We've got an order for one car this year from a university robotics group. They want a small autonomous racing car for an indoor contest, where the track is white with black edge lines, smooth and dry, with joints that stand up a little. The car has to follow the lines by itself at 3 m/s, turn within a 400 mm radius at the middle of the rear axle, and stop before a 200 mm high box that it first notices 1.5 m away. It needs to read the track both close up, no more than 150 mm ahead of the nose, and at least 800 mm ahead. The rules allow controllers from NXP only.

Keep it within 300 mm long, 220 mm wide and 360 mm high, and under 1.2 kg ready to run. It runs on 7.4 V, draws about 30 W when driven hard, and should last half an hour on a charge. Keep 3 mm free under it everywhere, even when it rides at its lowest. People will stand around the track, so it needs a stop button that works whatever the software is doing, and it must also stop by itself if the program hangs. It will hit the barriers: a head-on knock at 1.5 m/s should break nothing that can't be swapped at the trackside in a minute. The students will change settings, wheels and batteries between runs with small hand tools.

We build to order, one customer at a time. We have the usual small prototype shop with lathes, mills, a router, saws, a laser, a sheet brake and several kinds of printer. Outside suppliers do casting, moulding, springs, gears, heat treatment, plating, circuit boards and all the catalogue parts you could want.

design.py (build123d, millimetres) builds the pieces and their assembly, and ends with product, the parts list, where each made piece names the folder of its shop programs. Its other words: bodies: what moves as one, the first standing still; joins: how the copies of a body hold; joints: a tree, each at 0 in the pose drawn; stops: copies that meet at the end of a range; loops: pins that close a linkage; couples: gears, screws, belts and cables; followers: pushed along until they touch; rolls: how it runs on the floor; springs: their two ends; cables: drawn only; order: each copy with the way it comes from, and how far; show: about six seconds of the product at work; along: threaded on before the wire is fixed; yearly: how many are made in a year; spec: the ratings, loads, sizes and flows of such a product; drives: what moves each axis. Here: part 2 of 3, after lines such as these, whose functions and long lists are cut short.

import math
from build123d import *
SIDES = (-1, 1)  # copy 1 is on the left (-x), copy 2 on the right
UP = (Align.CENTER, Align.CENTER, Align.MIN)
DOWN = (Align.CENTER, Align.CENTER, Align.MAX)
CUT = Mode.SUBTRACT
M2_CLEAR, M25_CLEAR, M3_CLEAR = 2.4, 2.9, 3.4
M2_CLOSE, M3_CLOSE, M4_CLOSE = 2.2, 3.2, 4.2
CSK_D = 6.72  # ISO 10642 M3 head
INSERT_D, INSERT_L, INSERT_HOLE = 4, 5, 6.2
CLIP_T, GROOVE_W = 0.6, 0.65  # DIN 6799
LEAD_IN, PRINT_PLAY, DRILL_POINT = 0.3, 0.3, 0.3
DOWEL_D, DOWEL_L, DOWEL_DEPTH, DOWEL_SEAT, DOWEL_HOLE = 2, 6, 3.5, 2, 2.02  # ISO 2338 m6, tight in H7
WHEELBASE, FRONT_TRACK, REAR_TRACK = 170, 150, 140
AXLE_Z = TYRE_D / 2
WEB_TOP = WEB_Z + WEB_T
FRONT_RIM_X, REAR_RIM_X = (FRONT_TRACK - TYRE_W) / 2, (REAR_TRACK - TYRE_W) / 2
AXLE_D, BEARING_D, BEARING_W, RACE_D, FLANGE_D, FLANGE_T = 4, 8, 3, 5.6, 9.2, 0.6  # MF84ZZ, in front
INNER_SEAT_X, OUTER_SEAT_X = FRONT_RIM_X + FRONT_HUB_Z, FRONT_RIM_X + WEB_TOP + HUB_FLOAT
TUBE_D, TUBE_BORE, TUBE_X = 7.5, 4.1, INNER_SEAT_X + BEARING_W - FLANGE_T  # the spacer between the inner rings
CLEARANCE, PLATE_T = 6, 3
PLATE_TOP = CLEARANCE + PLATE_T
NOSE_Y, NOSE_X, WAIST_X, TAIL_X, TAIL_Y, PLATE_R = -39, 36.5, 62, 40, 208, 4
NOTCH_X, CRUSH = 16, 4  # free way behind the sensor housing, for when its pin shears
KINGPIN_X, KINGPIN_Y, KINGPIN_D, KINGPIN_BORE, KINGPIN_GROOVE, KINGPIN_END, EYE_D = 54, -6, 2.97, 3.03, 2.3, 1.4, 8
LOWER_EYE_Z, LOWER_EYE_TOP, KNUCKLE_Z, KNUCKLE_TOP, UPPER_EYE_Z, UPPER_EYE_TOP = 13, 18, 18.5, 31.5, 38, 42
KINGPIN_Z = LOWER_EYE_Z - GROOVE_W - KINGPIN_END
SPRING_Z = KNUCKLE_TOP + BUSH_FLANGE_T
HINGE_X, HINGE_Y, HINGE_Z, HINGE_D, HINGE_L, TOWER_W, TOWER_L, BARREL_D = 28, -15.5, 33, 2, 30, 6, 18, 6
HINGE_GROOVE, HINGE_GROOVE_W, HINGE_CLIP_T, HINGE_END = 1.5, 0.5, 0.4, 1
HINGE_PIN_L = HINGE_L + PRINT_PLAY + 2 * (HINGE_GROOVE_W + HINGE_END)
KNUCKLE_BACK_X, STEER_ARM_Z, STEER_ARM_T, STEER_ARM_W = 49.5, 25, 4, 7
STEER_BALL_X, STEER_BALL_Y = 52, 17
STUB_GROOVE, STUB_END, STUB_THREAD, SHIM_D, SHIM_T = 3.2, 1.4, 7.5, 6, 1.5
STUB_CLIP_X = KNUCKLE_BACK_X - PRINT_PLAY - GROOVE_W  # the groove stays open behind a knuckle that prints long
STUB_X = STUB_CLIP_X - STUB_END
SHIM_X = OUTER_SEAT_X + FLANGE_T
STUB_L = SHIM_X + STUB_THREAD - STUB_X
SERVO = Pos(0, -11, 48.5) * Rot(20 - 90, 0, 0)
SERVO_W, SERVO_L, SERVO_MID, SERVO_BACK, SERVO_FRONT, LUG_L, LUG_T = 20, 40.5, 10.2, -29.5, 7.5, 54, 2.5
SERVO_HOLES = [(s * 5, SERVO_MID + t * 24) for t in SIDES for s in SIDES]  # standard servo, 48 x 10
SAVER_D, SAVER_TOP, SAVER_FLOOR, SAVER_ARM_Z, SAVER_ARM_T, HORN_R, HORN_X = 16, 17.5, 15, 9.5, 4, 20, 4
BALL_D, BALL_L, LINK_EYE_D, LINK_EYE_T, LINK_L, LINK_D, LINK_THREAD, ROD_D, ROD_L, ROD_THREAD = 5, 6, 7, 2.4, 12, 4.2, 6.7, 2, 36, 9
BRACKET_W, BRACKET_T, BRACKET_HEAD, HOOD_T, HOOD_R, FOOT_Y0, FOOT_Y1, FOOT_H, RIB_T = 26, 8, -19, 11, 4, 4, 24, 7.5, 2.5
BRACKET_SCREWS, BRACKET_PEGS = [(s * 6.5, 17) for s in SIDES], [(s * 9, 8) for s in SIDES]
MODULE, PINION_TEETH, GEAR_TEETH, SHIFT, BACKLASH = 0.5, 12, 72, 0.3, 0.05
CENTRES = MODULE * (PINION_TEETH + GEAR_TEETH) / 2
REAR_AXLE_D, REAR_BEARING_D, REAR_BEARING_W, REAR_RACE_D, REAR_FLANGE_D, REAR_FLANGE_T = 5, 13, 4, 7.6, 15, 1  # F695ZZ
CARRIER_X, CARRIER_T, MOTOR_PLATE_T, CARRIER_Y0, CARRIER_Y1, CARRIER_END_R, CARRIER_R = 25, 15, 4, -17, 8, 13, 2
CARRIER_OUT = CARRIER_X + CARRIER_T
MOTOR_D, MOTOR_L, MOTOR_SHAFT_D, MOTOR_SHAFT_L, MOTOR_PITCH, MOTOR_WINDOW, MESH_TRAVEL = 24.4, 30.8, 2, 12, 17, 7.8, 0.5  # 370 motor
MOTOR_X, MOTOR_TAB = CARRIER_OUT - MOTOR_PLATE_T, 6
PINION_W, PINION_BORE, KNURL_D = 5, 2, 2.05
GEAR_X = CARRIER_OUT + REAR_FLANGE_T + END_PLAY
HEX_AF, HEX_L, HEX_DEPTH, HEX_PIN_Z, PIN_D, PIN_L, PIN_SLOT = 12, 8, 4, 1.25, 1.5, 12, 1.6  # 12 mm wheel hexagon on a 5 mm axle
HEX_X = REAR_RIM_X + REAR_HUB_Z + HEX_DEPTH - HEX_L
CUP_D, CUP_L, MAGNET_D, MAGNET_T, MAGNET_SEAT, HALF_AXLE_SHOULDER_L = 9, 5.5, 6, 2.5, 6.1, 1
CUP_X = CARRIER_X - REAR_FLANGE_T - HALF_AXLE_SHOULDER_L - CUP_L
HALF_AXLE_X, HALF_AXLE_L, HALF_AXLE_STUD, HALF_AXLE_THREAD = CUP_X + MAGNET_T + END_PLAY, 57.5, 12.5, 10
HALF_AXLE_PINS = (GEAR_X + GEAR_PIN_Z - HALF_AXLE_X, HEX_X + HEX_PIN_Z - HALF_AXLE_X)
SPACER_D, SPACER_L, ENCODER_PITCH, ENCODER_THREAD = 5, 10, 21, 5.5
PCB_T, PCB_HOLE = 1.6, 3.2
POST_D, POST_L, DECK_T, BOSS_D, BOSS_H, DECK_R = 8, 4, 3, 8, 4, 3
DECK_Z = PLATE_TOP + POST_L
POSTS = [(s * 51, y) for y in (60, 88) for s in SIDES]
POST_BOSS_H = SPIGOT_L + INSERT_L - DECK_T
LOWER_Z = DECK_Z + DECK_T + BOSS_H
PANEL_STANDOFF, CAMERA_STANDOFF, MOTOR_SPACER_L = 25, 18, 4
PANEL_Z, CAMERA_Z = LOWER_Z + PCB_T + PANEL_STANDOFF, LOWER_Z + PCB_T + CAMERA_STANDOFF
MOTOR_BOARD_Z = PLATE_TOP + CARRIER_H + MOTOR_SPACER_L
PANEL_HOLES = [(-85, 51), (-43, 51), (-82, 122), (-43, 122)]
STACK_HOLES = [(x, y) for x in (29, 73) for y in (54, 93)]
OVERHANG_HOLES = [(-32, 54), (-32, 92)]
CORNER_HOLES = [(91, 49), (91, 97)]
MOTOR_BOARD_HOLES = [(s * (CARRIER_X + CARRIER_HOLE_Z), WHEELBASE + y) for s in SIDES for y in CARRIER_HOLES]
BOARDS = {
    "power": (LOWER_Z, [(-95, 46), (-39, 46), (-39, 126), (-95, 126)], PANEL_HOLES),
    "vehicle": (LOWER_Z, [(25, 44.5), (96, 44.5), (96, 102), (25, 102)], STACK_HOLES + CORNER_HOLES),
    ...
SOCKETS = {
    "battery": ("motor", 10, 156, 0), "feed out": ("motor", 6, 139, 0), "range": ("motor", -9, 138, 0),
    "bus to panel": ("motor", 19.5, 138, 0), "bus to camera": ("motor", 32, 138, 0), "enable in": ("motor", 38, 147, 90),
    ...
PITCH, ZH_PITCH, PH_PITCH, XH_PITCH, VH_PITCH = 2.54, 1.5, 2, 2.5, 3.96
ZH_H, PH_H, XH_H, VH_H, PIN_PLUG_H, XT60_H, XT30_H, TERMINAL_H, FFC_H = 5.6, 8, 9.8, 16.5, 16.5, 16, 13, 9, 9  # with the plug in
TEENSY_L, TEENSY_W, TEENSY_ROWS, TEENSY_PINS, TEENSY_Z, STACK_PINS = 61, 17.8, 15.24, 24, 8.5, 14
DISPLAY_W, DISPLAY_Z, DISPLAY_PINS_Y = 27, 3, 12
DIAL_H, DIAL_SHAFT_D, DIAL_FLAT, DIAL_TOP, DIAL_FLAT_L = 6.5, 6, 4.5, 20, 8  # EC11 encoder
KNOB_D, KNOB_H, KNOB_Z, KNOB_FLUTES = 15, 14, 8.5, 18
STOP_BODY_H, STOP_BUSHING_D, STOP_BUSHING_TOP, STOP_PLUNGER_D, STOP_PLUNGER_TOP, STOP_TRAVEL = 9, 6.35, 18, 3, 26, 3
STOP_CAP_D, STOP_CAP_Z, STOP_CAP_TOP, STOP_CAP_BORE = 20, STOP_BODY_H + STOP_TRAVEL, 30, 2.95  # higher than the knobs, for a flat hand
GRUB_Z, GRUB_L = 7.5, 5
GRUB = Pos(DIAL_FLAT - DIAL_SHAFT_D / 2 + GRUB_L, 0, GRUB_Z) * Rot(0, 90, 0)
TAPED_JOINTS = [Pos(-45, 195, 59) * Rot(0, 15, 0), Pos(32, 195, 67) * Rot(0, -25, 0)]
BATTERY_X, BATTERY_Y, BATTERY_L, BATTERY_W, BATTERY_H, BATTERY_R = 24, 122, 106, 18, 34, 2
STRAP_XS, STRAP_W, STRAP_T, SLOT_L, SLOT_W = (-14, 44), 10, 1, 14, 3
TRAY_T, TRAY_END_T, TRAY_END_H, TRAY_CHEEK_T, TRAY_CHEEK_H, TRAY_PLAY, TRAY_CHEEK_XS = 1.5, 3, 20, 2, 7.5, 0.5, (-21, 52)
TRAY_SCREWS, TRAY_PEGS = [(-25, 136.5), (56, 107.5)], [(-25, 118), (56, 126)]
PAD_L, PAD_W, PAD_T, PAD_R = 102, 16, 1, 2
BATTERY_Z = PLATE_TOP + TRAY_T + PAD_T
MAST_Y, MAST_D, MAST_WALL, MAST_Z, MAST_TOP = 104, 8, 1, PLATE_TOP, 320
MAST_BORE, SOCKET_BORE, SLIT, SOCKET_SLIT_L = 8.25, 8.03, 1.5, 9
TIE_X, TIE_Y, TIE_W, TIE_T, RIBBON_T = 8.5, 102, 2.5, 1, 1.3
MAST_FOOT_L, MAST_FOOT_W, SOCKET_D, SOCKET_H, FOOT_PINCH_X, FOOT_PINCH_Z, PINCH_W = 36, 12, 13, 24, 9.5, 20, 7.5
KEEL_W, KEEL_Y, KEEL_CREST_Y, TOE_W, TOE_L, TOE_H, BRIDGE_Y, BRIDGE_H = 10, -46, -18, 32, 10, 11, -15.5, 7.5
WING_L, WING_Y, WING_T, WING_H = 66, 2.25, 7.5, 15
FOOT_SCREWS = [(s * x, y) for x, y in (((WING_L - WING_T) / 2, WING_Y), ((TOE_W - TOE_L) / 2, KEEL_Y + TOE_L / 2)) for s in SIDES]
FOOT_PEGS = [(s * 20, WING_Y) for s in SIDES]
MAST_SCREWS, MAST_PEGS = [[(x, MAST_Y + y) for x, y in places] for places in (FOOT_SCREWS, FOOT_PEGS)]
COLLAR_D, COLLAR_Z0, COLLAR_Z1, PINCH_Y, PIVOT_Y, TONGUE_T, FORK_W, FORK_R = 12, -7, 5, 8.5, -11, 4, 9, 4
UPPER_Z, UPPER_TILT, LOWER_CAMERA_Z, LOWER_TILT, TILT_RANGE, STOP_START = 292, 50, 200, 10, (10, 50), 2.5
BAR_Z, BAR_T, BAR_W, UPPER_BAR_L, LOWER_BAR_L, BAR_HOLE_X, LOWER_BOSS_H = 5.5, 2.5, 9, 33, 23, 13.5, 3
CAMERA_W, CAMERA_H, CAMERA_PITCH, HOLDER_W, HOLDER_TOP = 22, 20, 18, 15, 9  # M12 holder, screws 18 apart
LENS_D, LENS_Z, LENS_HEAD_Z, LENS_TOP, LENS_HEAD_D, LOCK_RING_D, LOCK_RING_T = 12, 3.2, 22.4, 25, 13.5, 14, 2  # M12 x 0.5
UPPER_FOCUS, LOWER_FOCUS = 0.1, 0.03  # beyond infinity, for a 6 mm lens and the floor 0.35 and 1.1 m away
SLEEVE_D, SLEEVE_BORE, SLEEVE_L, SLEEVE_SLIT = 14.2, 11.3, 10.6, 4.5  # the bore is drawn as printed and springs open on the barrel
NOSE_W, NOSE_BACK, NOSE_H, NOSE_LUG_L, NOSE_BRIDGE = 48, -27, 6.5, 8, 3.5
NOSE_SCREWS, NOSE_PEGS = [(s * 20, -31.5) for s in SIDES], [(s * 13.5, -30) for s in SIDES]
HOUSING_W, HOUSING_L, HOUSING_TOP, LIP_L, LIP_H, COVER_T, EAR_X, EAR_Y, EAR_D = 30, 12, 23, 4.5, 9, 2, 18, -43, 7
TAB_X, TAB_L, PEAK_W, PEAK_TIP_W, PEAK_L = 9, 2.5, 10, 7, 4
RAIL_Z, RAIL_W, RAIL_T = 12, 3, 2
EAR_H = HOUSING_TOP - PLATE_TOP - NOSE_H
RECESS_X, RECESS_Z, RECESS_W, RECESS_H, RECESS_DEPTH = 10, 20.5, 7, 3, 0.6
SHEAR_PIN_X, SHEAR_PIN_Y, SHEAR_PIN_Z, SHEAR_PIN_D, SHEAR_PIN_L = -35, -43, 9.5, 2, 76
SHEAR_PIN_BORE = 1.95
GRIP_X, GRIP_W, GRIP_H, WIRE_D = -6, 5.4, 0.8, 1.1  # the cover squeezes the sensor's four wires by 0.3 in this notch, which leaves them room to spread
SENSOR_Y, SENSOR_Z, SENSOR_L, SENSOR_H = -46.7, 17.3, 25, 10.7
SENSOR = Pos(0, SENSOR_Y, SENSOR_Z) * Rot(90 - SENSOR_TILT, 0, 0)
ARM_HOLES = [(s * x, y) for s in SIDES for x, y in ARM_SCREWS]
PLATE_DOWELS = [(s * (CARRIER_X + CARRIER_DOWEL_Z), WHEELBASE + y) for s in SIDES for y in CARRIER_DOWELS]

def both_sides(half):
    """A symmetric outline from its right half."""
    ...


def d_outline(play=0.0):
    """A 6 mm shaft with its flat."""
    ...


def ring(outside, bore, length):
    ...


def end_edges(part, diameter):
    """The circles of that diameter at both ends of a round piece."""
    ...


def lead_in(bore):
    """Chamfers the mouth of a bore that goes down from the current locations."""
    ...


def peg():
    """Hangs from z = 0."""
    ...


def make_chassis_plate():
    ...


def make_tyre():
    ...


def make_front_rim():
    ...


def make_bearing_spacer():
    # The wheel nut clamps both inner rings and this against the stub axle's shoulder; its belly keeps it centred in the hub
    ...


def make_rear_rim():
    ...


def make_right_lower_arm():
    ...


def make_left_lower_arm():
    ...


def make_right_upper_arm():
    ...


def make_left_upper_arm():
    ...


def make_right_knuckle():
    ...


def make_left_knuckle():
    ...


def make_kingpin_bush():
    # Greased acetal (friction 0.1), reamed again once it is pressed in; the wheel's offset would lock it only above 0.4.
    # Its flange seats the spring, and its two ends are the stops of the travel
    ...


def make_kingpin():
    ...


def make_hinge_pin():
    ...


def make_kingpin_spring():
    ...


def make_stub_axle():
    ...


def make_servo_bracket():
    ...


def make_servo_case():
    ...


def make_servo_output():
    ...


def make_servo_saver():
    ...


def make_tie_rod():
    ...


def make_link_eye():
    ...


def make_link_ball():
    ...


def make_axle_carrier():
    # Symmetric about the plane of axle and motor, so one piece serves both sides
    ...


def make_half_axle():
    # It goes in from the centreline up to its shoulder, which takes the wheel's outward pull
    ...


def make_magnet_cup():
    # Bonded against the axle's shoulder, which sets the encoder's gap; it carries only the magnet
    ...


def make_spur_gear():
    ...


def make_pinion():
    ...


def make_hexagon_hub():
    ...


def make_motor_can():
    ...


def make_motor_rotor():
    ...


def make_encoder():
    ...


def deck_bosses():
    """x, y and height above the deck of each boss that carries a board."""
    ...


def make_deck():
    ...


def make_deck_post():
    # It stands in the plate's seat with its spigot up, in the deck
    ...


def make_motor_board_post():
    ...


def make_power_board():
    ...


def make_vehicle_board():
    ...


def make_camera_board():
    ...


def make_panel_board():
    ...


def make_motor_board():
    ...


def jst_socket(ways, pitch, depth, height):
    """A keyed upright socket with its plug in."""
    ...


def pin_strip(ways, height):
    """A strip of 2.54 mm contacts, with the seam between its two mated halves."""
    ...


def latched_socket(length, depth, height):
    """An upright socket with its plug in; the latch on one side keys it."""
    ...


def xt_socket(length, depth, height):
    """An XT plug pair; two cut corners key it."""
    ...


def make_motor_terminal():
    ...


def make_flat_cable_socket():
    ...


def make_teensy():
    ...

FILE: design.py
def make_display():
    with BuildPart() as display:
        with Locations((0, DISPLAY_PINS_Y)):
            Box(4 * PITCH, PITCH, DISPLAY_Z, align=UP)
        with Locations((0, -DISPLAY_PINS_Y)):
            Box(DISPLAY_W - 6, PITCH, DISPLAY_Z, align=UP)
        with BuildSketch(Plane.XY.offset(DISPLAY_Z)):
            RectangleRounded(DISPLAY_W, DISPLAY_W, 1)
            with GridLocations(DISPLAY_W - 4, DISPLAY_W - 4, 2, 2):
                Circle(1, mode=CUT)
        extrude(amount=1.2)
        with Locations((0, 0, DISPLAY_Z + 1.2)):
            Box(DISPLAY_W - 0.4, 19, 1.5, align=UP)
    return display.part


def make_dial_body():
    with BuildPart() as body:
        Box(12, 11.6, DIAL_H, align=UP)
        Cylinder(3.5, KNOB_Z - 0.5, align=UP)
        with Locations((0, 0, 1)):
            Cylinder(DIAL_SHAFT_D / 2 + 0.03, KNOB_Z, align=UP, mode=CUT)
    return body.part


def make_dial_shaft():
    with BuildPart() as shaft:
        with Locations((0, 0, 1)):
            Cylinder(DIAL_SHAFT_D / 2, DIAL_TOP - DIAL_FLAT_L - 1, align=UP)
        with BuildSketch(Plane.XY.offset(DIAL_TOP)):
            add(d_outline())
        extrude(amount=-DIAL_FLAT_L)
    return shaft.part


def make_knob():
    with BuildPart() as knob:
        with BuildSketch():
            Circle(KNOB_D / 2)
            with PolarLocations(KNOB_D / 2 + 0.4, KNOB_FLUTES):
                Circle(0.8, mode=CUT)
        extrude(amount=KNOB_H)
        Cylinder(DIAL_SHAFT_D / 2 + 0.3, DIAL_TOP - DIAL_FLAT_L - KNOB_Z + 0.5, align=UP, mode=CUT)
        extrude(d_outline(PRINT_PLAY), amount=DIAL_TOP - KNOB_Z + PRINT_PLAY, mode=CUT)  # the 6 mm D shaft
        with Locations(Plane.YZ * Pos(0, GRUB_Z)):
            Cylinder(INSERT_D / 2, KNOB_D, align=UP, mode=CUT)
    return knob.part


def make_stop_switch():
    """Drawn as one piece, with its plunger out."""
    with BuildPart() as switch:
        Box(13, 7, STOP_BODY_H, align=UP)
        Cylinder(STOP_BUSHING_D / 2, STOP_BUSHING_TOP, align=UP)
        Cylinder(STOP_PLUNGER_D / 2, STOP_PLUNGER_TOP, align=UP)
    return switch.part


def make_stop_cap():
    # Pressed on the switch's plunger; the bushing guides it when a hand hits it off centre
    ceiling = STOP_BUSHING_TOP + STOP_TRAVEL - STOP_CAP_Z
    with BuildPart() as cap:
        Cylinder(STOP_CAP_D / 2, STOP_CAP_TOP - STOP_CAP_Z, align=UP)
        chamfer(cap.edges().group_by(Axis.Z)[-1], 1)
        Cylinder((STOP_BUSHING_D + PRINT_PLAY) / 2, ceiling, align=UP, mode=CUT)
        Cylinder(STOP_CAP_BORE / 2, STOP_PLUNGER_TOP - STOP_CAP_Z, align=UP, mode=CUT)
        with Locations((0, 0, ceiling)):
            Cone(STOP_CAP_BORE / 2 + LEAD_IN, STOP_CAP_BORE / 2, LEAD_IN, align=UP, mode=CUT)
    return cap.part


def make_taped_joint():
    with BuildPart() as joint:
        Box(10, 5, 13)
        fillet(joint.edges(), 2)
    return joint.part


def make_battery():
    with BuildPart() as pack:
        Box(BATTERY_L, BATTERY_W, BATTERY_H, align=UP)
        fillet(pack.edges().filter_by(Axis.X), BATTERY_R)
    return pack.part


def make_battery_tray():
    """In the car's x, y and z. Its end walls stop the pack in a side knock, and its floor guards the end that overhangs the plate."""
    inside_l, inside_w = BATTERY_L + 2 * TRAY_PLAY, BATTERY_W + 2 * TRAY_PLAY
    with BuildPart() as tray:
        for s, cheek_x in zip(SIDES, TRAY_CHEEK_XS):
            wall_x = BATTERY_X + s * inside_l / 2
            end_x = wall_x + s * TRAY_END_T
            with BuildSketch(Plane.XZ.offset(-BATTERY_Y)):
                corners = [(cheek_x, PLATE_TOP), (end_x, PLATE_TOP), (end_x, PLATE_TOP + TRAY_END_H), (wall_x - s * TRAY_END_T, PLATE_TOP + TRAY_END_H), (cheek_x, PLATE_TOP + TRAY_CHEEK_H)]
                Polygon(*corners[::s], align=None)
            extrude(amount=inside_w / 2 + TRAY_CHEEK_T, both=True)
        with Locations((BATTERY_X, BATTERY_Y, PLATE_TOP)):
            Box(inside_l, BATTERY_W, TRAY_T, align=UP)
        with Locations((BATTERY_X, BATTERY_Y, PLATE_TOP + TRAY_T)):
            Box(inside_l, inside_w, TRAY_END_H, align=UP, mode=CUT)
        chamfer(tray.edges().group_by(Axis.Z)[-1].filter_by(Axis.Y).filter_by(lambda e: abs(abs(e.center().X - BATTERY_X) - inside_l / 2) < 0.01), 1)
        with Locations(*[(x, y, PLATE_TOP) for x, y in TRAY_SCREWS]):
            Cylinder(BOSS_D / 2 - 0.1, FOOT_H - 0.3, align=UP)
            Cylinder(INSERT_D / 2, INSERT_HOLE, align=UP, mode=CUT)
        with Locations(*[(x, y, PLATE_TOP) for x, y in TRAY_PEGS]):
            add(peg())
    return tray.part


def make_battery_pad():
    with BuildPart() as pad:
        with BuildSketch():
            RectangleRounded(PAD_L, PAD_W, PAD_R)
        extrude(amount=PAD_T)
    return pad.part


def make_strap():
    height = BATTERY_Z + BATTERY_H - CLEARANCE
    with BuildPart() as strap:
        with BuildSketch(Plane.YZ) as loop:
            with Locations((0, height / 2)):
                RectangleRounded(BATTERY_W + 2 * STRAP_T, height + 2 * STRAP_T, BATTERY_R + STRAP_T)
        extrude(amount=STRAP_W / 2, both=True)
        with BuildSketch(Plane.YZ) as inside:
            Rectangle(BATTERY_W, height, align=(Align.CENTER, Align.MIN))
            fillet(inside.vertices().group_by(Axis.Y)[-1], BATTERY_R)
        extrude(amount=STRAP_W / 2, both=True, mode=CUT)
    return strap.part


# ---------------------------------------------------------------- mast and cameras

def make_mast():
    return ring(MAST_D, MAST_D - 2 * MAST_WALL, MAST_TOP - MAST_Z)


def make_mast_foot():
    with BuildPart() as foot:
        with BuildSketch():
            RectangleRounded(MAST_FOOT_L, MAST_FOOT_W, 3)
            with Locations((0, KEEL_Y + TOE_L / 2)):
                SlotOverall(TOE_W, TOE_L)
        extrude(amount=FOOT_H)
        Cylinder(SOCKET_D / 2, SOCKET_H, align=UP)
        # Keel, against nodding
        with BuildSketch(Plane.YZ):
            Polygon((0, BRIDGE_H), (0, SOCKET_H), (KEEL_CREST_Y, SOCKET_H), (KEEL_Y, TOE_H), (KEEL_Y, 0), (BRIDGE_Y, 0), (BRIDGE_Y, BRIDGE_H), align=None)
        extrude(amount=KEEL_W / 2, both=True)
        # Wings, against swaying
        with BuildSketch(Plane.XZ.offset(-WING_Y)):
            Polygon(*both_sides([(WING_L / 2, 0), (WING_L / 2, FOOT_H), (MAST_FOOT_L / 2, WING_H)]), align=None)
        extrude(amount=WING_T / 2, both=True)
        # Clamp
        with Locations((0, 0, FOOT_H)):
            Box(FOOT_PINCH_X + 3.5, PINCH_W, SOCKET_H - FOOT_H, align=(Align.MIN, Align.CENTER, Align.MIN))
        with Locations((0, 0, SOCKET_H)):
            Hole(SOCKET_BORE / 2)
            lead_in(SOCKET_BORE)
            Box(MAST_FOOT_L / 2, SLIT, SOCKET_SLIT_L, align=(Align.MIN, Align.CENTER, Align.MAX), mode=CUT)
        with Locations(Pos(FOOT_PINCH_X, 0, FOOT_PINCH_Z) * Rot(90, 0, 0)):
            Hole(M25_CLEAR / 2)
        with Locations(*FOOT_SCREWS):
            Cylinder(INSERT_D / 2, INSERT_HOLE, align=UP, mode=CUT)
        with Locations(*FOOT_PEGS):
            add(peg())
    return foot.part


def make_collar():
    with BuildPart() as collar:
        with BuildSketch(Plane.XY.offset(COLLAR_Z0)):
            Circle(COLLAR_D / 2)
            Rectangle(PINCH_W, PINCH_Y + 3.5, align=(Align.CENTER, Align.MIN))
        extrude(amount=COLLAR_Z1 - COLLAR_Z0)
        # The tongue's two flats stop the camera's bar at the ends of its tilt
        flat = lambda tilt, up: Vector(PIVOT_Y, 0) + Vector(-BAR_Z, up).rotate(Axis.Z, tilt)
        high, low = TILT_RANGE
        with BuildSketch(Plane.YZ):
            Polygon((0, FORK_R), (PIVOT_Y, FORK_R), flat(high, FORK_R), flat(high, STOP_START), flat(low, -STOP_START), flat(low, -FORK_R), (0, flat(low, -FORK_R).Y), align=None)
            with Locations((PIVOT_Y, 0)):
                Circle(M3_CLOSE / 2, mode=CUT)
        extrude(amount=TONGUE_T / 2, both=True)
        Hole(MAST_BORE / 2)
        chamfer(end_edges(collar, MAST_BORE), LEAD_IN)
        Box(SLIT, 2 * PINCH_Y, 2 * COLLAR_D, align=(Align.CENTER, Align.MIN, Align.CENTER), mode=CUT)
        with Locations(Pos(0, PINCH_Y, 0) * Rot(0, 90, 0)):
            Hole(M25_CLEAR / 2)
    return collar.part


def make_cable_tie():
    """Round the mast and the upper camera's ribbon; the mast is at the origin."""
    loop = Edge.make_line((0, 0), (TIE_X - MAST_D / 2 + RIBBON_T + 1, TIE_Y - MAST_Y))
    with BuildPart() as tie:
        with BuildSketch():
            SlotArc(loop, MAST_D + 2 * TIE_T)
            with Locations((MAST_D / 2 + TIE_T, MAST_D / 2)):
                Rectangle(4, 4)
            SlotArc(loop, MAST_D, mode=CUT)
        extrude(amount=TIE_W)
    return tie.part


def camera_bracket(length, boss_h, spare_holes):
    screws = [(s * CAMERA_PITCH / 2, 0, BAR_Z) for s in SIDES]
    with BuildPart() as bracket:
        with BuildSketch(Plane.YZ):
            Circle(FORK_R)
            Rectangle(2 * FORK_R, BAR_Z, align=(Align.CENTER, Align.MIN))
            Circle(M3_CLOSE / 2, mode=CUT)
        extrude(amount=FORK_W / 2, both=True)
        Box(TONGUE_T, 2 * BAR_W, 2 * BAR_Z, mode=CUT)
        # The cheeks spring by the printer's scatter; their lead-in opens them over the tongue
        chamfer(bracket.edges().filter_by(GeomType.CIRCLE).filter_by(lambda e: e.radius > FORK_R - 0.1 and abs(e.center().X) < TONGUE_T / 2 + 0.1), LEAD_IN)
        with BuildSketch(Plane.XY.offset(BAR_Z)):
            RectangleRounded(length, BAR_W, 3)
            for x in spare_holes:
                with Locations((x, 0)):
                    Circle(M2_CLEAR / 2, mode=CUT)
        extrude(amount=BAR_T)
        with Locations(*screws):
            Cylinder(SPACER_D / 2 - 0.1, BAR_T + boss_h, align=UP)
            Cylinder(M2_CLEAR / 2, BAR_T + boss_h, align=UP, mode=CUT)
    return bracket.part


def make_upper_bracket():
    return camera_bracket(UPPER_BAR_L, 0, [s * BAR_HOLE_X for s in SIDES])


def make_lower_bracket():
    return camera_bracket(LOWER_BAR_L, LOWER_BOSS_H, [])


def make_camera():
    with BuildPart() as camera:
        with BuildSketch():
            RectangleRounded(CAMERA_W, CAMERA_H, 1)
        extrude(amount=PCB_T)
        with BuildSketch(Plane.XY.offset(PCB_T)):
            RectangleRounded(HOLDER_W, HOLDER_W, 1)
            SlotCenterToCenter(CAMERA_PITCH, 3.8)
        extrude(amount=HOLDER_TOP - PCB_T - 1)
        Cylinder(LOCK_RING_D / 2, HOLDER_TOP, align=UP)
        # Screw heads at the board's corners
        with Locations((0, 0, PCB_T)):
            with GridLocations(CAMERA_W - 3.4, CAMERA_H - 3.4, 2, 2):
                Cone(1.5, 1.1, 1.3, align=UP)
        with Locations((0, 0, HOLDER_TOP)):
            Hole(LENS_D / 2, HOLDER_TOP - PCB_T - 1)
        with Locations(*[(s * CAMERA_PITCH / 2, 0) for s in SIDES]):
            Hole(2 / 2)
        with Locations((0, -CAMERA_H / 2 + 2, 0)):
            Box(9, 4, 2.5, align=DOWN)
    return camera.part


def make_lens():
    with BuildPart() as lens:
        with Locations((0, 0, LENS_Z)):
            Cylinder(LENS_D / 2, LENS_HEAD_Z - LENS_Z, align=UP)
        with Locations((0, 0, LENS_HEAD_Z)):
            Cylinder(LENS_HEAD_D / 2, LENS_TOP - LENS_HEAD_Z, align=UP)
        with Locations((0, 0, LENS_TOP)):
            CounterSinkHole(2.5, 5, 2.8, 120)
    return lens.part


def make_lens_sleeve():
    # It clips round the barrel under the lens's head, clear of the lock ring, and turns with the lens
    with BuildPart() as sleeve:
        with BuildSketch():
            Circle(SLEEVE_D / 2)
            Circle(SLEEVE_BORE / 2, mode=CUT)
            Rectangle(SLEEVE_SLIT, SLEEVE_D, align=(Align.CENTER, Align.MIN), mode=CUT)
        extrude(amount=SLEEVE_L)
    return sleeve.part


# ---------------------------------------------------------------- nose (in the car's x, y and z)

def make_nose_bracket():
    with BuildPart() as bracket:
        with BuildSketch(Plane.XY.offset(PLATE_TOP)):
            with Locations((0, NOSE_Y)):
                Rectangle(NOSE_W, NOSE_BACK - NOSE_Y, align=(Align.CENTER, Align.MIN))
            with Locations((0, NOSE_Y + CRUSH + NOSE_BRIDGE)):
                Rectangle(SERVO_W + 3, NOSE_LUG_L, align=(Align.CENTER, Align.MIN), mode=CUT)
            with Locations(*NOSE_SCREWS):
                Circle(INSERT_D / 2, mode=CUT)
        extrude(amount=NOSE_H)
        with BuildSketch(Plane.YZ) as lug:
            with Locations((NOSE_Y, CLEARANCE)):
                Rectangle(NOSE_LUG_L, PLATE_T + NOSE_H, align=(Align.MAX, Align.MIN))
            fillet(lug.vertices().group_by(Axis.X)[0].sort_by(Axis.Y)[0], 2.5)
            with Locations((SHEAR_PIN_Y, SHEAR_PIN_Z)):
                Circle(SHEAR_PIN_BORE / 2, mode=CUT)
        extrude(amount=NOSE_W / 2, both=True)
        # The housing's ears lie on the lugs, and slide back on them when the pin shears
        with Locations((0, NOSE_Y + CRUSH, 0)):
            Box(HOUSING_W + 0.4, 2 * NOSE_LUG_L, HOUSING_TOP, align=(Align.CENTER, Align.MAX, Align.MIN), mode=CUT)
        # Grooves for its rails
        with Locations((0, NOSE_Y + CRUSH, RAIL_Z - PRINT_PLAY)):
            Box(HOUSING_W + 2 * (RAIL_W + PRINT_PLAY), 2 * NOSE_LUG_L, RAIL_T + 2 * PRINT_PLAY, align=(Align.CENTER, Align.MAX, Align.MIN), mode=CUT)
        with Locations(*[outward(s, NOSE_W / 2, SHEAR_PIN_Y, SHEAR_PIN_Z) for s in SIDES]):
            lead_in(SHEAR_PIN_BORE)
        with Locations(*[(x, y, PLATE_TOP) for x, y in NOSE_PEGS]):
            add(peg())
    return bracket.part


def housing_outline():
    with BuildSketch() as outline:
        with Locations((0, NOSE_Y - HOUSING_L / 2)):
            RectangleRounded(HOUSING_W, HOUSING_L, 1)
        with Locations((0, EAR_Y)):
            SlotCenterToCenter(2 * EAR_X, EAR_D)
        # A tab at each rear corner
        for s in SIDES:
            corners = [(TAB_X, EAR_Y), (HOUSING_W / 2, EAR_Y), (HOUSING_W / 2, NOSE_Y + TAB_L), (TAB_X + 2, NOSE_Y + TAB_L), (TAB_X, NOSE_Y)]
            Polygon(*[(s * x, y) for x, y in corners[::s]], align=None)
    return outline.sketch


def make_sensor_housing():
    front, sight = NOSE_Y - HOUSING_L, Plane(SENSOR)
    with BuildPart() as housing:
        with BuildSketch(Plane.XY.offset(HOUSING_TOP)):
            add(housing_outline())
        extrude(amount=-EAR_H)
        with BuildSketch(Plane.XY.offset(CLEARANCE)):
            with Locations((0, NOSE_Y - HOUSING_L / 2)):
                RectangleRounded(HOUSING_W, HOUSING_L, 1)
        extrude(amount=HOUSING_TOP - CLEARANCE)
        # Bumper lip, which leads the cover's peak
        with BuildSketch(Plane.YZ):
            Polygon((front + 2, CLEARANCE), (front + 2, CLEARANCE + LIP_H + 1.5), (front - LIP_L, CLEARANCE + LIP_H), (front - LIP_L, CLEARANCE + LIP_H - 2), (front - 1, CLEARANCE), align=None)
        extrude(amount=HOUSING_W / 2, both=True)
        # Rails, which keep it in the bracket once the pin has sheared
        with BuildSketch(Plane.XY.offset(RAIL_Z)):
            Polygon(*both_sides([(HOUSING_W / 2, front), (HOUSING_W / 2 + RAIL_W, NOSE_Y - NOSE_LUG_L), (HOUSING_W / 2 + RAIL_W, NOSE_Y - 1), (HOUSING_W / 2, NOSE_Y)]), align=None)
        extrude(amount=RAIL_T)
        # Slot and pocket of the sensor, and its window
        with Locations(SENSOR * Pos(0, -SENSOR_H / 2, PCB_T / 2)):
            Box(SENSOR_L + 0.4, HOUSING_TOP, PCB_T + 0.3, align=(Align.CENTER, Align.MIN, Align.CENTER), mode=CUT)
        with Locations((0, NOSE_Y - HOUSING_L / 2, SENSOR_Z - SENSOR_H / 2 + 0.5)):
            Box(SENSOR_L - 7, HOUSING_L - 3, HOUSING_TOP, align=UP, mode=CUT)
        with BuildSketch(sight):
            SlotOverall(11, 6)
        extrude(amount=HOUSING_L, mode=CUT)
        with Locations(*[(s * RECESS_X, front, RECESS_Z) for s in SIDES]):
            Box(RECESS_W, 2 * RECESS_DEPTH, RECESS_H, mode=CUT)
        with Locations((GRIP_X, NOSE_Y, HOUSING_TOP)):
            Box(GRIP_W, HOUSING_L / 2, GRIP_H, align=DOWN, mode=CUT)
        with Locations(*[(s * EAR_X, EAR_Y, HOUSING_TOP) for s in SIDES]):
            Hole(1.7 / 2)
        with Locations(*[outward(s, HOUSING_W / 2, SHEAR_PIN_Y, SHEAR_PIN_Z) for s in SIDES]):
            Hole(SHEAR_PIN_BORE / 2)
            lead_in(SHEAR_PIN_BORE)
    return housing.part


def make_sensor_cover():
    with BuildPart() as cover:
        with BuildSketch():
            add(housing_outline())
            with Locations((0, NOSE_Y - HOUSING_L)):
                Polygon(*both_sides([(PEAK_TIP_W / 2, -PEAK_L), (PEAK_W / 2, 0)]), align=None)  # peak over the sensor's window
            with Locations((0, EAR_Y - 1)):
                SlotOverall(SENSOR_L - 3, 6.5, mode=CUT)
            with Locations(*[(s * EAR_X, EAR_Y) for s in SIDES]):
                Circle(M2_CLEAR / 2, mode=CUT)
        extrude(amount=COVER_T)
    return cover.part


def make_range_sensor():
    """z is its line of sight."""
    with BuildPart() as sensor:
        with BuildSketch():
            RectangleRounded(SENSOR_L, SENSOR_H, 2)
        extrude(amount=PCB_T)
        with Locations((0, 0, PCB_T)):
            Box(4.9, 2.5, 1.5, align=UP)
        with Locations((0, SENSOR_H / 2 - 2, 0)):
            Box(6 * PITCH, PITCH, 2, align=DOWN)
            with GridLocations(PITCH, 1, 6, 1):
                Box(0.8, 0.8, 5, align=DOWN)
    return sensor.part


def make_shear_pin():
    with BuildPart() as pin:
        with BuildSketch(Plane.XZ):
            Polygon((0, 0), (SHEAR_PIN_D / 2, 0), (SHEAR_PIN_D / 2, SHEAR_PIN_L - 8), (0.2, SHEAR_PIN_L), (0, SHEAR_PIN_L), align=None)
        revolve(axis=Axis.Z)
    return pin.part


# ---------------------------------------------------------------- standard parts

def cap_screw(d, length):
    head_d, key = {2: (3.8, 1.5), 2.5: (4.5, 2), 3: (5.5, 2.5)}[d]
    with BuildPart() as screw:
        Cylinder(head_d / 2, d, align=UP)
        chamfer(screw.edges().group_by(Axis.Z)[-1], d / 10)
        Cylinder(d / 2, length, align=DOWN)
        with BuildSketch(Plane.XY.offset(d)):
            RegularPolygon(key / 2, 6, major_radius=False)
        extrude(amount=-0.55 * d, mode=CUT)
    return screw.part


def button_screw(length):
    with BuildPart() as screw:
        with BuildSketch(Plane.XZ):
            with BuildLine():
                Polyline((1.2, 1.65), (0, 1.65), (0, -length), (1.5, -length), (1.5, 0), (2.85, 0), (2.85, 0.25))
                RadiusArc((2.85, 0.25), (1.2, 1.65), -3)
            make_face()
        revolve(axis=Axis.Z)
        with BuildSketch(Plane.XY.offset(1.65)):
            RegularPolygon(1, 6, major_radius=False)
        extrude(amount=-1.1, mode=CUT)
    return screw.part


def countersunk_screw(length):
    with BuildPart() as screw:
        Cone(3 / 2, CSK_D / 2, (CSK_D - 3) / 2, align=DOWN)
        Cylinder(3 / 2, length, align=DOWN)
        with BuildSketch():
            RegularPolygon(1, 6, major_radius=False)
        extrude(amount=-1.3, mode=CUT)
    return screw.part


def grub_screw():
    with BuildPart() as screw:
        Cylinder(3 / 2, GRUB_L, align=DOWN)
        chamfer(screw.edges().group_by(Axis.Z)[0], 0.35)
        with BuildSketch():
            RegularPolygon(0.75, 6, major_radius=False)
        extrude(amount=-2, mode=CUT)
    return screw.part


def tapping_screw(d, length):
    head_d, head_h = 1.9 * d, 0.83 * d
    with BuildPart() as screw:
        Cylinder(head_d / 2, head_h, align=UP)
        fillet(screw.edges().group_by(Axis.Z)[-1], head_h / 2)
        with BuildSketch(Plane.XZ):
            Polygon((0, 0), (0, -length), (0.1 * d, -length), (d / 2, 0.8 * d - length), (d / 2, 0), align=None)
        revolve(axis=Axis.Z)
        with Locations(*[Pos(0, 0, head_h) * Rot(0, 0, a) for a in (0, 90)]):
            Box(d, d / 5, head_h / 2, align=DOWN, mode=CUT)
    return screw.part


def nut(d, locking=False):
    flats, height = {2: (4, 1.6), 2.5: (5, 2), 3: (5.5, 2.4), 4: (7, 3.2)}[d]
    with BuildPart() as part:
        with BuildSketch():
            RegularPolygon(flats / 2, 6, major_radius=False)
        extrude(amount=height)
        Cone(flats / 2, flats / 2 + height * 1.2, height, align=UP, mode=Mode.INTERSECT)
        if locking:
            Cylinder(0.47 * flats, d + 1, align=UP)
        Hole(d / 2)
    return part.part


def e_clip(groove, outside, thickness=CLIP_T):
    with BuildPart() as clip:
        with BuildSketch():
            Circle(outside / 2)
            Circle(groove / 2, mode=CUT)
            Polygon((0, -0.35 * groove), (outside, -0.7 * groove), (outside, 0.7 * groove), (0, 0.35 * groove), align=None, mode=CUT)
        extrude(amount=thickness)
    return clip.part


def standoff(length):
    with BuildPart() as post:
        with BuildSketch():
            RegularPolygon(5.5 / 2, 6, major_radius=False)
        extrude(amount=length)
        Cylinder(3 / 2, 6, align=DOWN)
        with Locations((0, 0, length)):
            Hole(3 / 2, 7)
    return post.part


def make_insert():
    with BuildPart() as insert:
        Cylinder(INSERT_D / 2, INSERT_L, align=DOWN)
        Hole(3 / 2)
    return insert.part


def outer_ring(d, width, race_d, flange_d, flange_t):
    """z = 0 is the seat of the flange."""
    with BuildPart() as outer:
        Cylinder(flange_d / 2, flange_t, align=UP)
        Cylinder(d / 2, width - flange_t, align=DOWN)
        Hole(race_d / 2 + 0.05)
        with Locations((0, 0, flange_t)):
            Cylinder(d / 2 - 0.5, 0.2, align=DOWN, mode=CUT)
    return outer.part


def inner_ring(bore, width, race_d, flange_t):
    with BuildPart() as inner:
        with Locations((0, 0, flange_t)):
            Cylinder(race_d / 2, width, align=DOWN)
        Hole(bore / 2)
    return inner.part


def make_bearing_outer():
    return outer_ring(BEARING_D, BEARING_W, RACE_D, FLANGE_D, FLANGE_T)


def make_bearing_inner():
    return inner_ring(AXLE_D, BEARING_W, RACE_D, FLANGE_T)


def make_rear_bearing_outer():
    return outer_ring(REAR_BEARING_D, REAR_BEARING_W, REAR_RACE_D, REAR_FLANGE_D, REAR_FLANGE_T)


def make_rear_bearing_inner():
    return inner_ring(REAR_AXLE_D, REAR_BEARING_W, REAR_RACE_D, REAR_FLANGE_T)


def pin(d, length):
    with BuildPart() as part:
        Cylinder(d / 2, length, align=UP)
        chamfer(part.edges().filter_by(GeomType.CIRCLE), 0.2)
    return part.part


# ---------------------------------------------------------------- places

FLIP = Rot(180, 0, 0)
UPPER_CAMERA = Pos(0, MAST_Y + PIVOT_Y, UPPER_Z) * Rot(90 + UPPER_TILT, 0, 0)
LOWER_CAMERA = Pos(0, MAST_Y + PIVOT_Y, LOWER_CAMERA_Z) * Rot(90 + LOWER_TILT, 0, 0)
UPPER_MODULE, LOWER_MODULE = UPPER_CAMERA * Pos(0, 0, BAR_Z + BAR_T + SPACER_L), LOWER_CAMERA * Pos(0, 0, BAR_Z + BAR_T + LOWER_BOSS_H)
CAMERA_HEIGHTS = (UPPER_Z, LOWER_CAMERA_Z)


def outward(side, x, y, z=AXLE_Z):
    """A place on an axis across the car, with z pointing away from the centreline."""
    return Pos(side * x, y, z) * Rot(0, side * 90, 0)


def front(side, x):
    return outward(side, x, 0)


def rear(side, x, y=0):
    return outward(side, x, WHEELBASE + y)


def on_kingpin(side, z):
    return Pos(side * KINGPIN_X, KINGPIN_Y, z)


def on_hinge(side, end, far):
    """A place on the wishbone's hinge, far from its middle, with z toward the front (-1) or rear (1) end."""
    return Pos(side * HINGE_X, HINGE_Y + end * far, HINGE_Z) * Rot(-end * 90, 0, 0)

def front_bearings(side):
    """The flange seats of a wheel's two bearings, inside and outside."""
    return [front(side, INNER_SEAT_X) * FLIP, front(side, OUTER_SEAT_X)]


def rear_bearings(side):
    return [rear(side, CARRIER_X) * FLIP, rear(side, CARRIER_OUT)]


def horn_ball(side):
    return SERVO * Pos(side * HORN_X, HORN_R, SAVER_ARM_Z + SAVER_ARM_T + BALL_L / 2)


def arm_ball(side):
    return Pos(side * STEER_BALL_X, STEER_BALL_Y, STEER_ARM_Z + STEER_ARM_T + BALL_L / 2)


def link_eye(ball, other):
    """An eye on its ball, with its shank toward the other ball."""
    along, axis = (other.position - ball.position).normalized(), Plane(ball).z_dir
    return Location(Plane(ball.position, x_dir=along, z_dir=axis - along * axis.dot(along)))


def rod_way(side):
    return (arm_ball(side).position - horn_ball(side).position).normalized()


def tie_rod(side):
    middle = (arm_ball(side).position + horn_ball(side).position) / 2
    return Location(Plane(middle - rod_way(side) * ROD_L / 2, z_dir=rod_way(side)))


def socket(name):
    board, x, y, turn = SOCKETS[name]
    return Pos(x, y, BOARDS[board][0] + PCB_T) * Rot(0, 0, turn)


def knob(name):
    """Its grub screw faces the rear."""
    return socket(name) * Pos(0, 0, KNOB_Z) * Rot(0, 0, 90)


def under_plate(points):
    return [Pos(x, y, CLEARANCE) * FLIP for x, y in points]


def over_plate(points):
    return [Pos(x, y, PLATE_TOP) * FLIP for x, y in points]


DIALS, DISPLAYS = ("front knob", "rear knob"), ("front display", "rear display")

if __name__ == "__main__":
    tyre, insert, sunk_8, sunk_10, standoff_screw = make_tyre(), make_insert(), countersunk_screw(8), countersunk_screw(10), button_screw(8)
    front_rim, rear_rim, outer, inner, camera, lens = make_front_rim(), make_rear_rim(), make_bearing_outer(), make_bearing_inner(), make_camera(), make_lens()
    gear, pinion, carrier, ball, eye, spacer = make_spur_gear(), make_pinion(), make_axle_carrier(), make_link_ball(), make_link_eye(), ring(SPACER_D, 2.2, SPACER_L)
    zh = {ways: jst_socket(ways, ZH_PITCH, 3.5, ZH_H) for ways in (2, 4, 6)}
    ph = {ways: jst_socket(ways, PH_PITCH, 4.5, PH_H) for ways in (2, 3, 4, 5)}
    xh = {ways: jst_socket(ways, XH_PITCH, 5.7, XH_H) for ways in (2, 3, 4)}
    assembly = Compound(children=[
        Pos(0, 0, CLEARANCE) * make_chassis_plate(),  # Chassis plate-1
        make_left_lower_arm(),  # Left lower arm-1
        make_right_lower_arm(),  # Right lower arm-1
        *[place * insert for place in over_plate(ARM_HOLES)],  # Arm insert
        *[place * sunk_8 for place in under_plate(ARM_HOLES)],  # Arm screw
        make_left_upper_arm(),  # Left upper arm-1
        make_right_upper_arm(),  # Right upper arm-1
        *[on_hinge(s, -1, -HINGE_PIN_L / 2) * make_hinge_pin() for s in SIDES],  # Hinge pin
        *[on_hinge(s, end, (HINGE_L + PRINT_PLAY) / 2) * Rot(0, 0, end * 90) * e_clip(HINGE_GROOVE, 4, HINGE_CLIP_T) for s in SIDES for end in SIDES],  # Hinge clip
        make_left_knuckle(),  # Left knuckle-1
        make_right_knuckle(),  # Right knuckle-1
        *[on_kingpin(s, KINGPIN_Z) * make_kingpin() for s in SIDES],  # Kingpin
        *[on_kingpin(s, LOWER_EYE_TOP) * make_kingpin_bush() for s in SIDES],  # Kingpin bush
        *[on_kingpin(s, SPRING_Z) * make_kingpin_spring() for s in SIDES],  # Kingpin spring
        *[on_kingpin(s, z) * Rot(0, 0, 90 + s * 90) * e_clip(KINGPIN_GROOVE, 6) for s in SIDES for z in (LOWER_EYE_Z - CLIP_T, UPPER_EYE_TOP)],  # Kingpin clip
        *[front(s, STUB_X) * make_stub_axle() for s in SIDES],  # Stub axle
        *[front(s, STUB_CLIP_X) * Rot(0, 0, 90 - s * 90) * e_clip(STUB_GROOVE, 7) for s in SIDES],  # Axle clip
        *[front(s, FRONT_RIM_X) * front_rim for s in SIDES],  # Front rim
        *[front(s, TUBE_X) * make_bearing_spacer() for s in SIDES],  # Bearing spacer
        *[front(s, SHIM_X) * ring(SHIM_D, AXLE_D + 0.1, SHIM_T) for s in SIDES],  # Wheel shim
        *[front(s, SHIM_X + SHIM_T) * nut(4, True) for s in SIDES],  # Front wheel nut
        *[place(s, x) * tyre for place, x in ((front, FRONT_RIM_X), (rear, REAR_RIM_X)) for s in SIDES],  # Tyre
        *[place * outer for s in SIDES for place in front_bearings(s)],  # Bearing outer ring
        *[place * inner for s in SIDES for place in front_bearings(s)],  # Bearing inner ring
        make_servo_bracket(),  # Servo bracket-1
        *[place * insert for place in over_plate(BRACKET_SCREWS)],  # Bracket insert
        *[place * sunk_8 for place in under_plate(BRACKET_SCREWS)],  # Bracket screw
        SERVO * make_servo_case(),  # Servo case-1
        SERVO * make_servo_output(),  # Servo output-1
        *[SERVO * Pos(x, y, -LUG_T) * FLIP * tapping_screw(2.9, 9.5) for x, y in SERVO_HOLES],  # Servo screw
        SERVO * make_servo_saver(),  # Servo saver-1
        SERVO * Pos(0, 0, SAVER_FLOOR) * button_screw(6),  # Saver screw-1
        *[tie_rod(s) * make_tie_rod() for s in SIDES],  # Tie rod
        *[link_eye(a(s), b(s)) * eye for s in SIDES for a, b in ((horn_ball, arm_ball), (arm_ball, horn_ball))],  # Link eye
        *[link_eye(a(s), b(s)) * Pos(LINK_L, 0) * Rot(0, 90, 0) * nut(2) for s in SIDES for a, b in ((horn_ball, arm_ball), (arm_ball, horn_ball))],  # Rod nut
        *[place(s) * ball for s in SIDES for place in (horn_ball, arm_ball)],  # Link ball
        *[horn_ball(s) * Pos(0, 0, BALL_L / 2) * cap_screw(2, 10) for s in SIDES],  # Inner link screw
        *[arm_ball(s) * Pos(0, 0, BALL_L / 2) * cap_screw(2, 12) for s in SIDES],  # Outer link screw
        *[arm_ball(s) * Pos(0, 0, -BALL_L / 2 - STEER_ARM_T) * FLIP * nut(2) for s in SIDES],  # Link nut
        *[rear(s, CARRIER_X) * carrier for s in SIDES],  # Axle carrier
        *[place * make_rear_bearing_outer() for s in SIDES for place in rear_bearings(s)],  # Rear bearing outer ring
        *[place * make_rear_bearing_inner() for s in SIDES for place in rear_bearings(s)],  # Rear bearing inner ring
        *[Pos(x, y, PLATE_TOP + DOWEL_DEPTH - DOWEL_L) * pin(DOWEL_D, DOWEL_L) for x, y in PLATE_DOWELS],  # Carrier dowel
        *[place * sunk_10 for place in under_plate(MOTOR_BOARD_HOLES)],  # Carrier screw
        *[rear(s, HALF_AXLE_X) * make_half_axle() for s in SIDES],  # Half axle
        *[rear(s, CUP_X) * make_magnet_cup() for s in SIDES],  # Magnet cup
        *[rear(s, CUP_X) * pin(MAGNET_D, MAGNET_T) for s in SIDES],  # Magnet
        *[rear(s, GEAR_X) * gear for s in SIDES],  # Spur gear
        *[rear(s, HEX_X) * make_hexagon_hub() for s in SIDES],  # Hexagon hub
        *[rear(s, HALF_AXLE_X + z, PIN_L / 2) * Rot(90, 0, 0) * pin(PIN_D, PIN_L) for s in SIDES for z in HALF_AXLE_PINS],  # Drive pin
        *[rear(s, REAR_RIM_X) * rear_rim for s in SIDES],  # Rear rim
        *[rear(s, REAR_RIM_X + WEB_TOP) * ring(9, 4.3, 0.8) for s in SIDES],  # Wheel washer
        *[rear(s, REAR_RIM_X + WEB_TOP + 0.8) * nut(4, True) for s in SIDES],  # Rear wheel nut
        *[rear(s, MOTOR_X, CENTRES) * Rot(0, 0, 90 - s * 90) * make_motor_can() for s in SIDES],  # Motor can
        *[rear(s, MOTOR_X, CENTRES) * make_motor_rotor() for s in SIDES],  # Motor rotor
        *[rear(s, MOTOR_X + MOTOR_SHAFT_L - PINION_W, CENTRES) * Rot(0, 0, 180 / PINION_TEETH) * pinion for s in SIDES],  # Pinion
        *[rear(s, CARRIER_OUT, CENTRES) * Pos(t * MOTOR_PITCH / 2, 0) * cap_screw(3, 6) for s in SIDES for t in SIDES],  # Motor screw
        *[rear(s, CARRIER_X - SPACER_L) * make_encoder() for s in SIDES],  # Encoder
        *[rear(s, CARRIER_X - SPACER_L) * Pos(t * ENCODER_PITCH / 2, 0) * spacer for s in SIDES for t in SIDES],  # Encoder spacer
        *[rear(s, CARRIER_X - SPACER_L - PCB_T) * Pos(t * ENCODER_PITCH / 2, 0) * FLIP * cap_screw(2, 16) for s in SIDES for t in SIDES],  # Encoder screw
        Pos(0, 0, DECK_Z) * make_deck(),  # Deck-1
        *[Pos(x, y, DECK_Z) * FLIP * make_deck_post() for x, y in POSTS],  # Deck post
        *[Pos(x, y, DECK_Z + DECK_T + POST_BOSS_H) * insert for x, y in POSTS],  # Deck insert
        *[place * countersunk_screw(12) for place in under_plate(POSTS)],  # Deck screw
        *[Pos(x, y, DECK_Z + DECK_T + h) * insert for x, y, h in deck_bosses()],  # Boss insert
        Pos(0, 0, LOWER_Z) * make_power_board(),  # Power board-1
        Pos(0, 0, LOWER_Z) * make_vehicle_board(),  # Vehicle board-1
        Pos(0, 0, CAMERA_Z) * make_camera_board(),  # Camera board-1
        Pos(0, 0, PANEL_Z) * make_panel_board(),  # Panel board-1
        Pos(0, 0, MOTOR_BOARD_Z) * make_motor_board(),  # Motor board-1
        *[Pos(x, y, LOWER_Z + PCB_T) * standoff(PANEL_STANDOFF) for x, y in PANEL_HOLES],  # Long standoff
        *[Pos(x, y, LOWER_Z + PCB_T) * standoff(CAMERA_STANDOFF) for x, y in STACK_HOLES + OVERHANG_HOLES],  # Short standoff
        *[Pos(x, y, LOWER_Z + PCB_T) * button_screw(6) for x, y in CORNER_HOLES],  # Vehicle board screw
        *[Pos(x, y, CAMERA_Z + PCB_T) * standoff_screw for x, y in STACK_HOLES + OVERHANG_HOLES],  # Camera board screw
        *[Pos(x, y, PANEL_Z + PCB_T) * standoff_screw for x, y in PANEL_HOLES],  # Panel screw
        *[Pos(x, y, MOTOR_BOARD_Z - MOTOR_SPACER_L) * make_motor_board_post() for x, y in MOTOR_BOARD_HOLES],  # Motor board post
        *[Pos(x, y, MOTOR_BOARD_Z + PCB_T) * button_screw(12) for x, y in MOTOR_BOARD_HOLES],  # Motor board screw
        socket("battery") * xt_socket(15.6, 8.2, XT60_H),  # Battery plug-1
        socket("feed out") * xt_socket(10.2, 5.2, XT30_H),  # Feed plug-1
        *[socket(name) * make_motor_terminal() for name in ("left motor", "right motor")],  # Motor terminal
        socket("vehicle supply") * ph[2],  # Two-way plug-1
        socket("panel in") * ph[3],  # Three-way plug-1
        *[socket(name) * ph[4] for name in ("bus to panel", "panel bus")],  # Four-way plug
        *[socket(name) * ph[5] for name in ("bus to camera", "camera bus")],  # Five-way plug
        socket("enable in") * zh[2],  # Enable plug-1
        socket("range") * zh[4],  # Range plug-1
        socket("encoders") * zh[6],  # Encoder plug-1
        socket("feed in") * xh[2],  # Supply plug-1
        socket("panel supply") * xh[3],  # Panel plug-1
        *[socket(name) * latched_socket(3 * VH_PITCH, 7, VH_H) for name in ("rails out", "rails in")],  # Rail plug
        socket("vehicle link") * xh[4],  # Link plug-1
        socket("servo") * pin_strip(3, PIN_PLUG_H),  # Servo plug-1
        socket("upper camera") * latched_socket(6 * PITCH, 2 * PITCH, PIN_PLUG_H),  # Camera plug-1
        socket("lower camera") * make_flat_cable_socket(),  # Flat cable socket-1
        socket("stack below") * pin_strip(STACK_PINS, CAMERA_STANDOFF),  # Stacking header-1
        socket("teensy") * make_teensy(),  # Vision module-1
        *[socket(name) * make_display() for name in DISPLAYS],  # Display
        *[socket(name) * make_dial_body() for name in DIALS],  # Dial body
        *[knob(name) * Pos(0, 0, -KNOB_Z) * make_dial_shaft() for name in DIALS],  # Dial shaft
        *[knob(name) * make_knob() for name in DIALS],  # Knob
        *[knob(name) * GRUB * Pos(0, 0, 0.5) * insert for name in DIALS],  # Knob insert
        *[knob(name) * GRUB * grub_screw() for name in DIALS],  # Knob screw
        socket("stop") * make_stop_switch(),  # Stop switch-1
        socket("stop") * Pos(0, 0, STOP_CAP_Z) * make_stop_cap(),  # Stop cap-1
        *[place * make_taped_joint() for place in TAPED_JOINTS],  # Taped joint
        make_battery_tray(),  # Battery tray-1
        *[place * insert for place in over_plate(TRAY_SCREWS)],  # Tray insert
        *[place * sunk_8 for place in under_plate(TRAY_SCREWS)],  # Tray screw
        Pos(BATTERY_X, BATTERY_Y, PLATE_TOP + TRAY_T) * make_battery_pad(),  # Battery pad-1
        Pos(BATTERY_X, BATTERY_Y, BATTERY_Z) * make_battery(),  # Battery-1
        *[Pos(x, BATTERY_Y, CLEARANCE) * make_strap() for x in STRAP_XS],  # Strap
        Pos(0, MAST_Y, PLATE_TOP) * make_mast_foot(),  # Mast foot-1
        *[place * insert for place in over_plate(MAST_SCREWS)],  # Foot insert
        *[place * sunk_8 for place in under_plate(MAST_SCREWS)],  # Foot screw
        Pos(0, MAST_Y, MAST_Z) * make_mast(),  # Mast-1
        *[Pos(0, MAST_Y, z) * make_collar() for z in CAMERA_HEIGHTS],  # Collar
        *[outward(-1, PINCH_W / 2, MAST_Y + PINCH_Y, z) * cap_screw(2.5, 10) for z in CAMERA_HEIGHTS],  # Pinch screw
        Pos(FOOT_PINCH_X, MAST_Y + PINCH_W / 2, PLATE_TOP + FOOT_PINCH_Z) * Rot(-90, 0, 0) * cap_screw(2.5, 10),  # Pinch screw-3
        *[outward(1, PINCH_W / 2, MAST_Y + PINCH_Y, z) * nut(2.5) for z in CAMERA_HEIGHTS],  # Pinch nut
        Pos(FOOT_PINCH_X, MAST_Y - PINCH_W / 2, PLATE_TOP + FOOT_PINCH_Z) * Rot(90, 0, 0) * nut(2.5),  # Pinch nut-3
        *[outward(-1, FORK_W / 2, MAST_Y + PIVOT_Y, z) * cap_screw(3, 14) for z in CAMERA_HEIGHTS],  # Pivot bolt
        *[outward(1, FORK_W / 2, MAST_Y + PIVOT_Y, z) * nut(3, True) for z in CAMERA_HEIGHTS],  # Pivot nut
        Pos(0, MAST_Y, LOWER_CAMERA_Z + COLLAR_Z1) * make_cable_tie(),  # Cable tie-1
        UPPER_CAMERA * make_upper_bracket(),  # Upper bracket-1
        LOWER_CAMERA * make_lower_bracket(),  # Lower bracket-1
        *[UPPER_CAMERA * Pos(s * CAMERA_PITCH / 2, 0, BAR_Z + BAR_T) * spacer for s in SIDES],  # Camera spacer
        *[UPPER_CAMERA * Pos(s * CAMERA_PITCH / 2, 0, BAR_Z) * FLIP * cap_screw(2, 20) for s in SIDES],  # Upper camera screw
        *[LOWER_CAMERA * Pos(s * CAMERA_PITCH / 2, 0, BAR_Z) * FLIP * cap_screw(2, 12) for s in SIDES],  # Lower camera screw
        *[place * camera for place in (UPPER_MODULE, LOWER_MODULE)],  # Camera
        *[place * lens for place in (UPPER_MODULE * Pos(0, 0, UPPER_FOCUS), LOWER_MODULE * Pos(0, 0, LOWER_FOCUS))],  # Lens
        UPPER_MODULE * Pos(0, 0, UPPER_FOCUS + LENS_HEAD_Z - SLEEVE_L) * make_lens_sleeve(),  # Lens sleeve-1
        *[place * Pos(0, 0, HOLDER_TOP) * ring(LOCK_RING_D, LENS_D, LOCK_RING_T) for place in (UPPER_MODULE, LOWER_MODULE)],  # Lock ring
        make_nose_bracket(),  # Nose bracket-1
        *[place * insert for place in over_plate(NOSE_SCREWS)],  # Nose insert
        *[place * sunk_8 for place in under_plate(NOSE_SCREWS)],  # Nose screw
        make_sensor_housing(),  # Sensor housing-1
        SENSOR * make_range_sensor(),  # Range sensor-1
        Pos(0, 0, HOUSING_TOP) * make_sensor_cover(),  # Sensor cover-1
        *[Pos(s * EAR_X, EAR_Y, HOUSING_TOP + COVER_T) * tapping_screw(2.2, 6.5) for s in SIDES],  # Cover screw
        outward(1, SHEAR_PIN_X, SHEAR_PIN_Y, SHEAR_PIN_Z) * make_shear_pin(),  # Shear pin-1
    ])


# ---------------------------------------------------------------- the product

def made(name, material, finish, **more):
    return {name: {"folder": name.lower().replace(" ", "_"), "material": material, "finish": finish, **more}}


def bought(name, what, finish=None, **more):
    return {name: {"bought": what, **({"finish": finish} if finish else {}), **more}}


def thread(male, d, pitch, start, end):
    return {"male": male, "d": d, "pitch": pitch, "from": list(start), "to": list(end)}


def copies(name, *numbers):
    return [f"{name}-{n}" for n in numbers]


def first(name, count):
    return copies(name, *range(1, count + 1))


def xyz(vector):
    return [round(v, 4) for v in vector]


def put(names, way=None, travel=20, **more):
    return {"put": [names] if isinstance(names, str) else names, **({"from": xyz(way), "travel": travel} if way else {}), **more}


def group(name, *steps):
    return {"group": name, "steps": list(steps)}


def cable(d, colour, points, shifts=None):
    """A smooth lead; a point is (x, y, z) on the frame, or (body, x, y, z)."""
    spots = [Vector(*p[-3:]) + shift for p, shift in zip(points, shifts or [Vector()] * len(points))]
    legs = [(b - a).normalized() for a, b in zip(spots, spots[1:])]
    ways = [(a + b).normalized() for a, b in zip(legs[:1] + legs, legs + legs[-1:])]
    return {"d": d, "finish": f"{colour} plastic", "through": [[p[0] if len(p) == 4 else "frame", xyz(spot), xyz(way)] for p, spot, way in zip(points, spots, ways)]}


def cores(d, colours, points, start, end=None, twist=None):
    """Wires side by side: across start at first, twisting between the two points numbered in twist to lie across end."""
    begin, finish = twist or (0, len(points) - 1)
    shares = [min(max((k - begin) / (finish - begin), 0), 1) for k in range(len(points))]
    across = [(start * (1 - share) + (end or start) * share).normalized() for share in shares]
    return [cable(d, colour, points, [way * d * (k - (len(colours) - 1) / 2) for way in across]) for k, colour in enumerate(colours)]


def leave(name, height, along=0, rise=2):
    """The first two points of a lead that leaves its plug upward."""
    return [tuple((socket(name) * Pos(along, 0, height + z)).position) for z in (0, rise)]


def enter(name, height, along=0, rise=2):
    return leave(name, height, along, rise)[::-1]


def spot(place, x, y, z, body="frame"):
    return (body, *(place * Pos(x, y, z)).position)


BLACK, NYLON, STEEL = "black plastic", "#1c1c1e plastic", "blackened steel"
SERVO_NAME = "standard servo 6 V 0.9 N m with metal gears, potentiometer and 25T spline"
MOTOR_NAME = "brushed DC motor RS-370 7.2 V 10000 rpm 13 W with knurled shaft"
BEARING_NAME, REAR_BEARING_NAME = "flanged ball bearing MF84ZZ 4 x 8 x 3", "flanged ball bearing F695ZZ 5 x 13 x 4"
LINK_NAME, DIAL_NAME = "ball link M2 with 5 mm ball", "rotary encoder EC11 with detents"
STANDOFF_THREADS = lambda length: [thread(True, 3, 0.5, (0, 0, 0), (0, 0, -6)), thread(False, 3, 0.5, (0, 0, length), (0, 0, length - 7))]

PIECES = {
    **made("Chassis plate", "phenolic laminate", BLACK),
    **{k: v for side in ("Left", "Right") for part in ("lower arm", "upper arm", "knuckle") for k, v in made(f"{side} {part}", "PA12", NYLON).items()},
    **made("Kingpin", "stainless steel 303", "stainless steel"),
    **made("Kingpin bush", "acetal (POM)", BLACK),
    **made("Bearing spacer", "aluminium 6061-T6", "aluminium"),
    **made("Hinge pin", "stainless steel 303", "stainless steel"),
    **made("Kingpin spring", "stainless steel 304", "stainless steel"),
    **made("Stub axle", "stainless steel 303", "stainless steel", threads=[thread(True, 4, 0.7, (0, 0, STUB_L), (0, 0, STUB_L - STUB_THREAD))]),
    **made("Front rim", "PA12", "#9ccb6a plastic"),
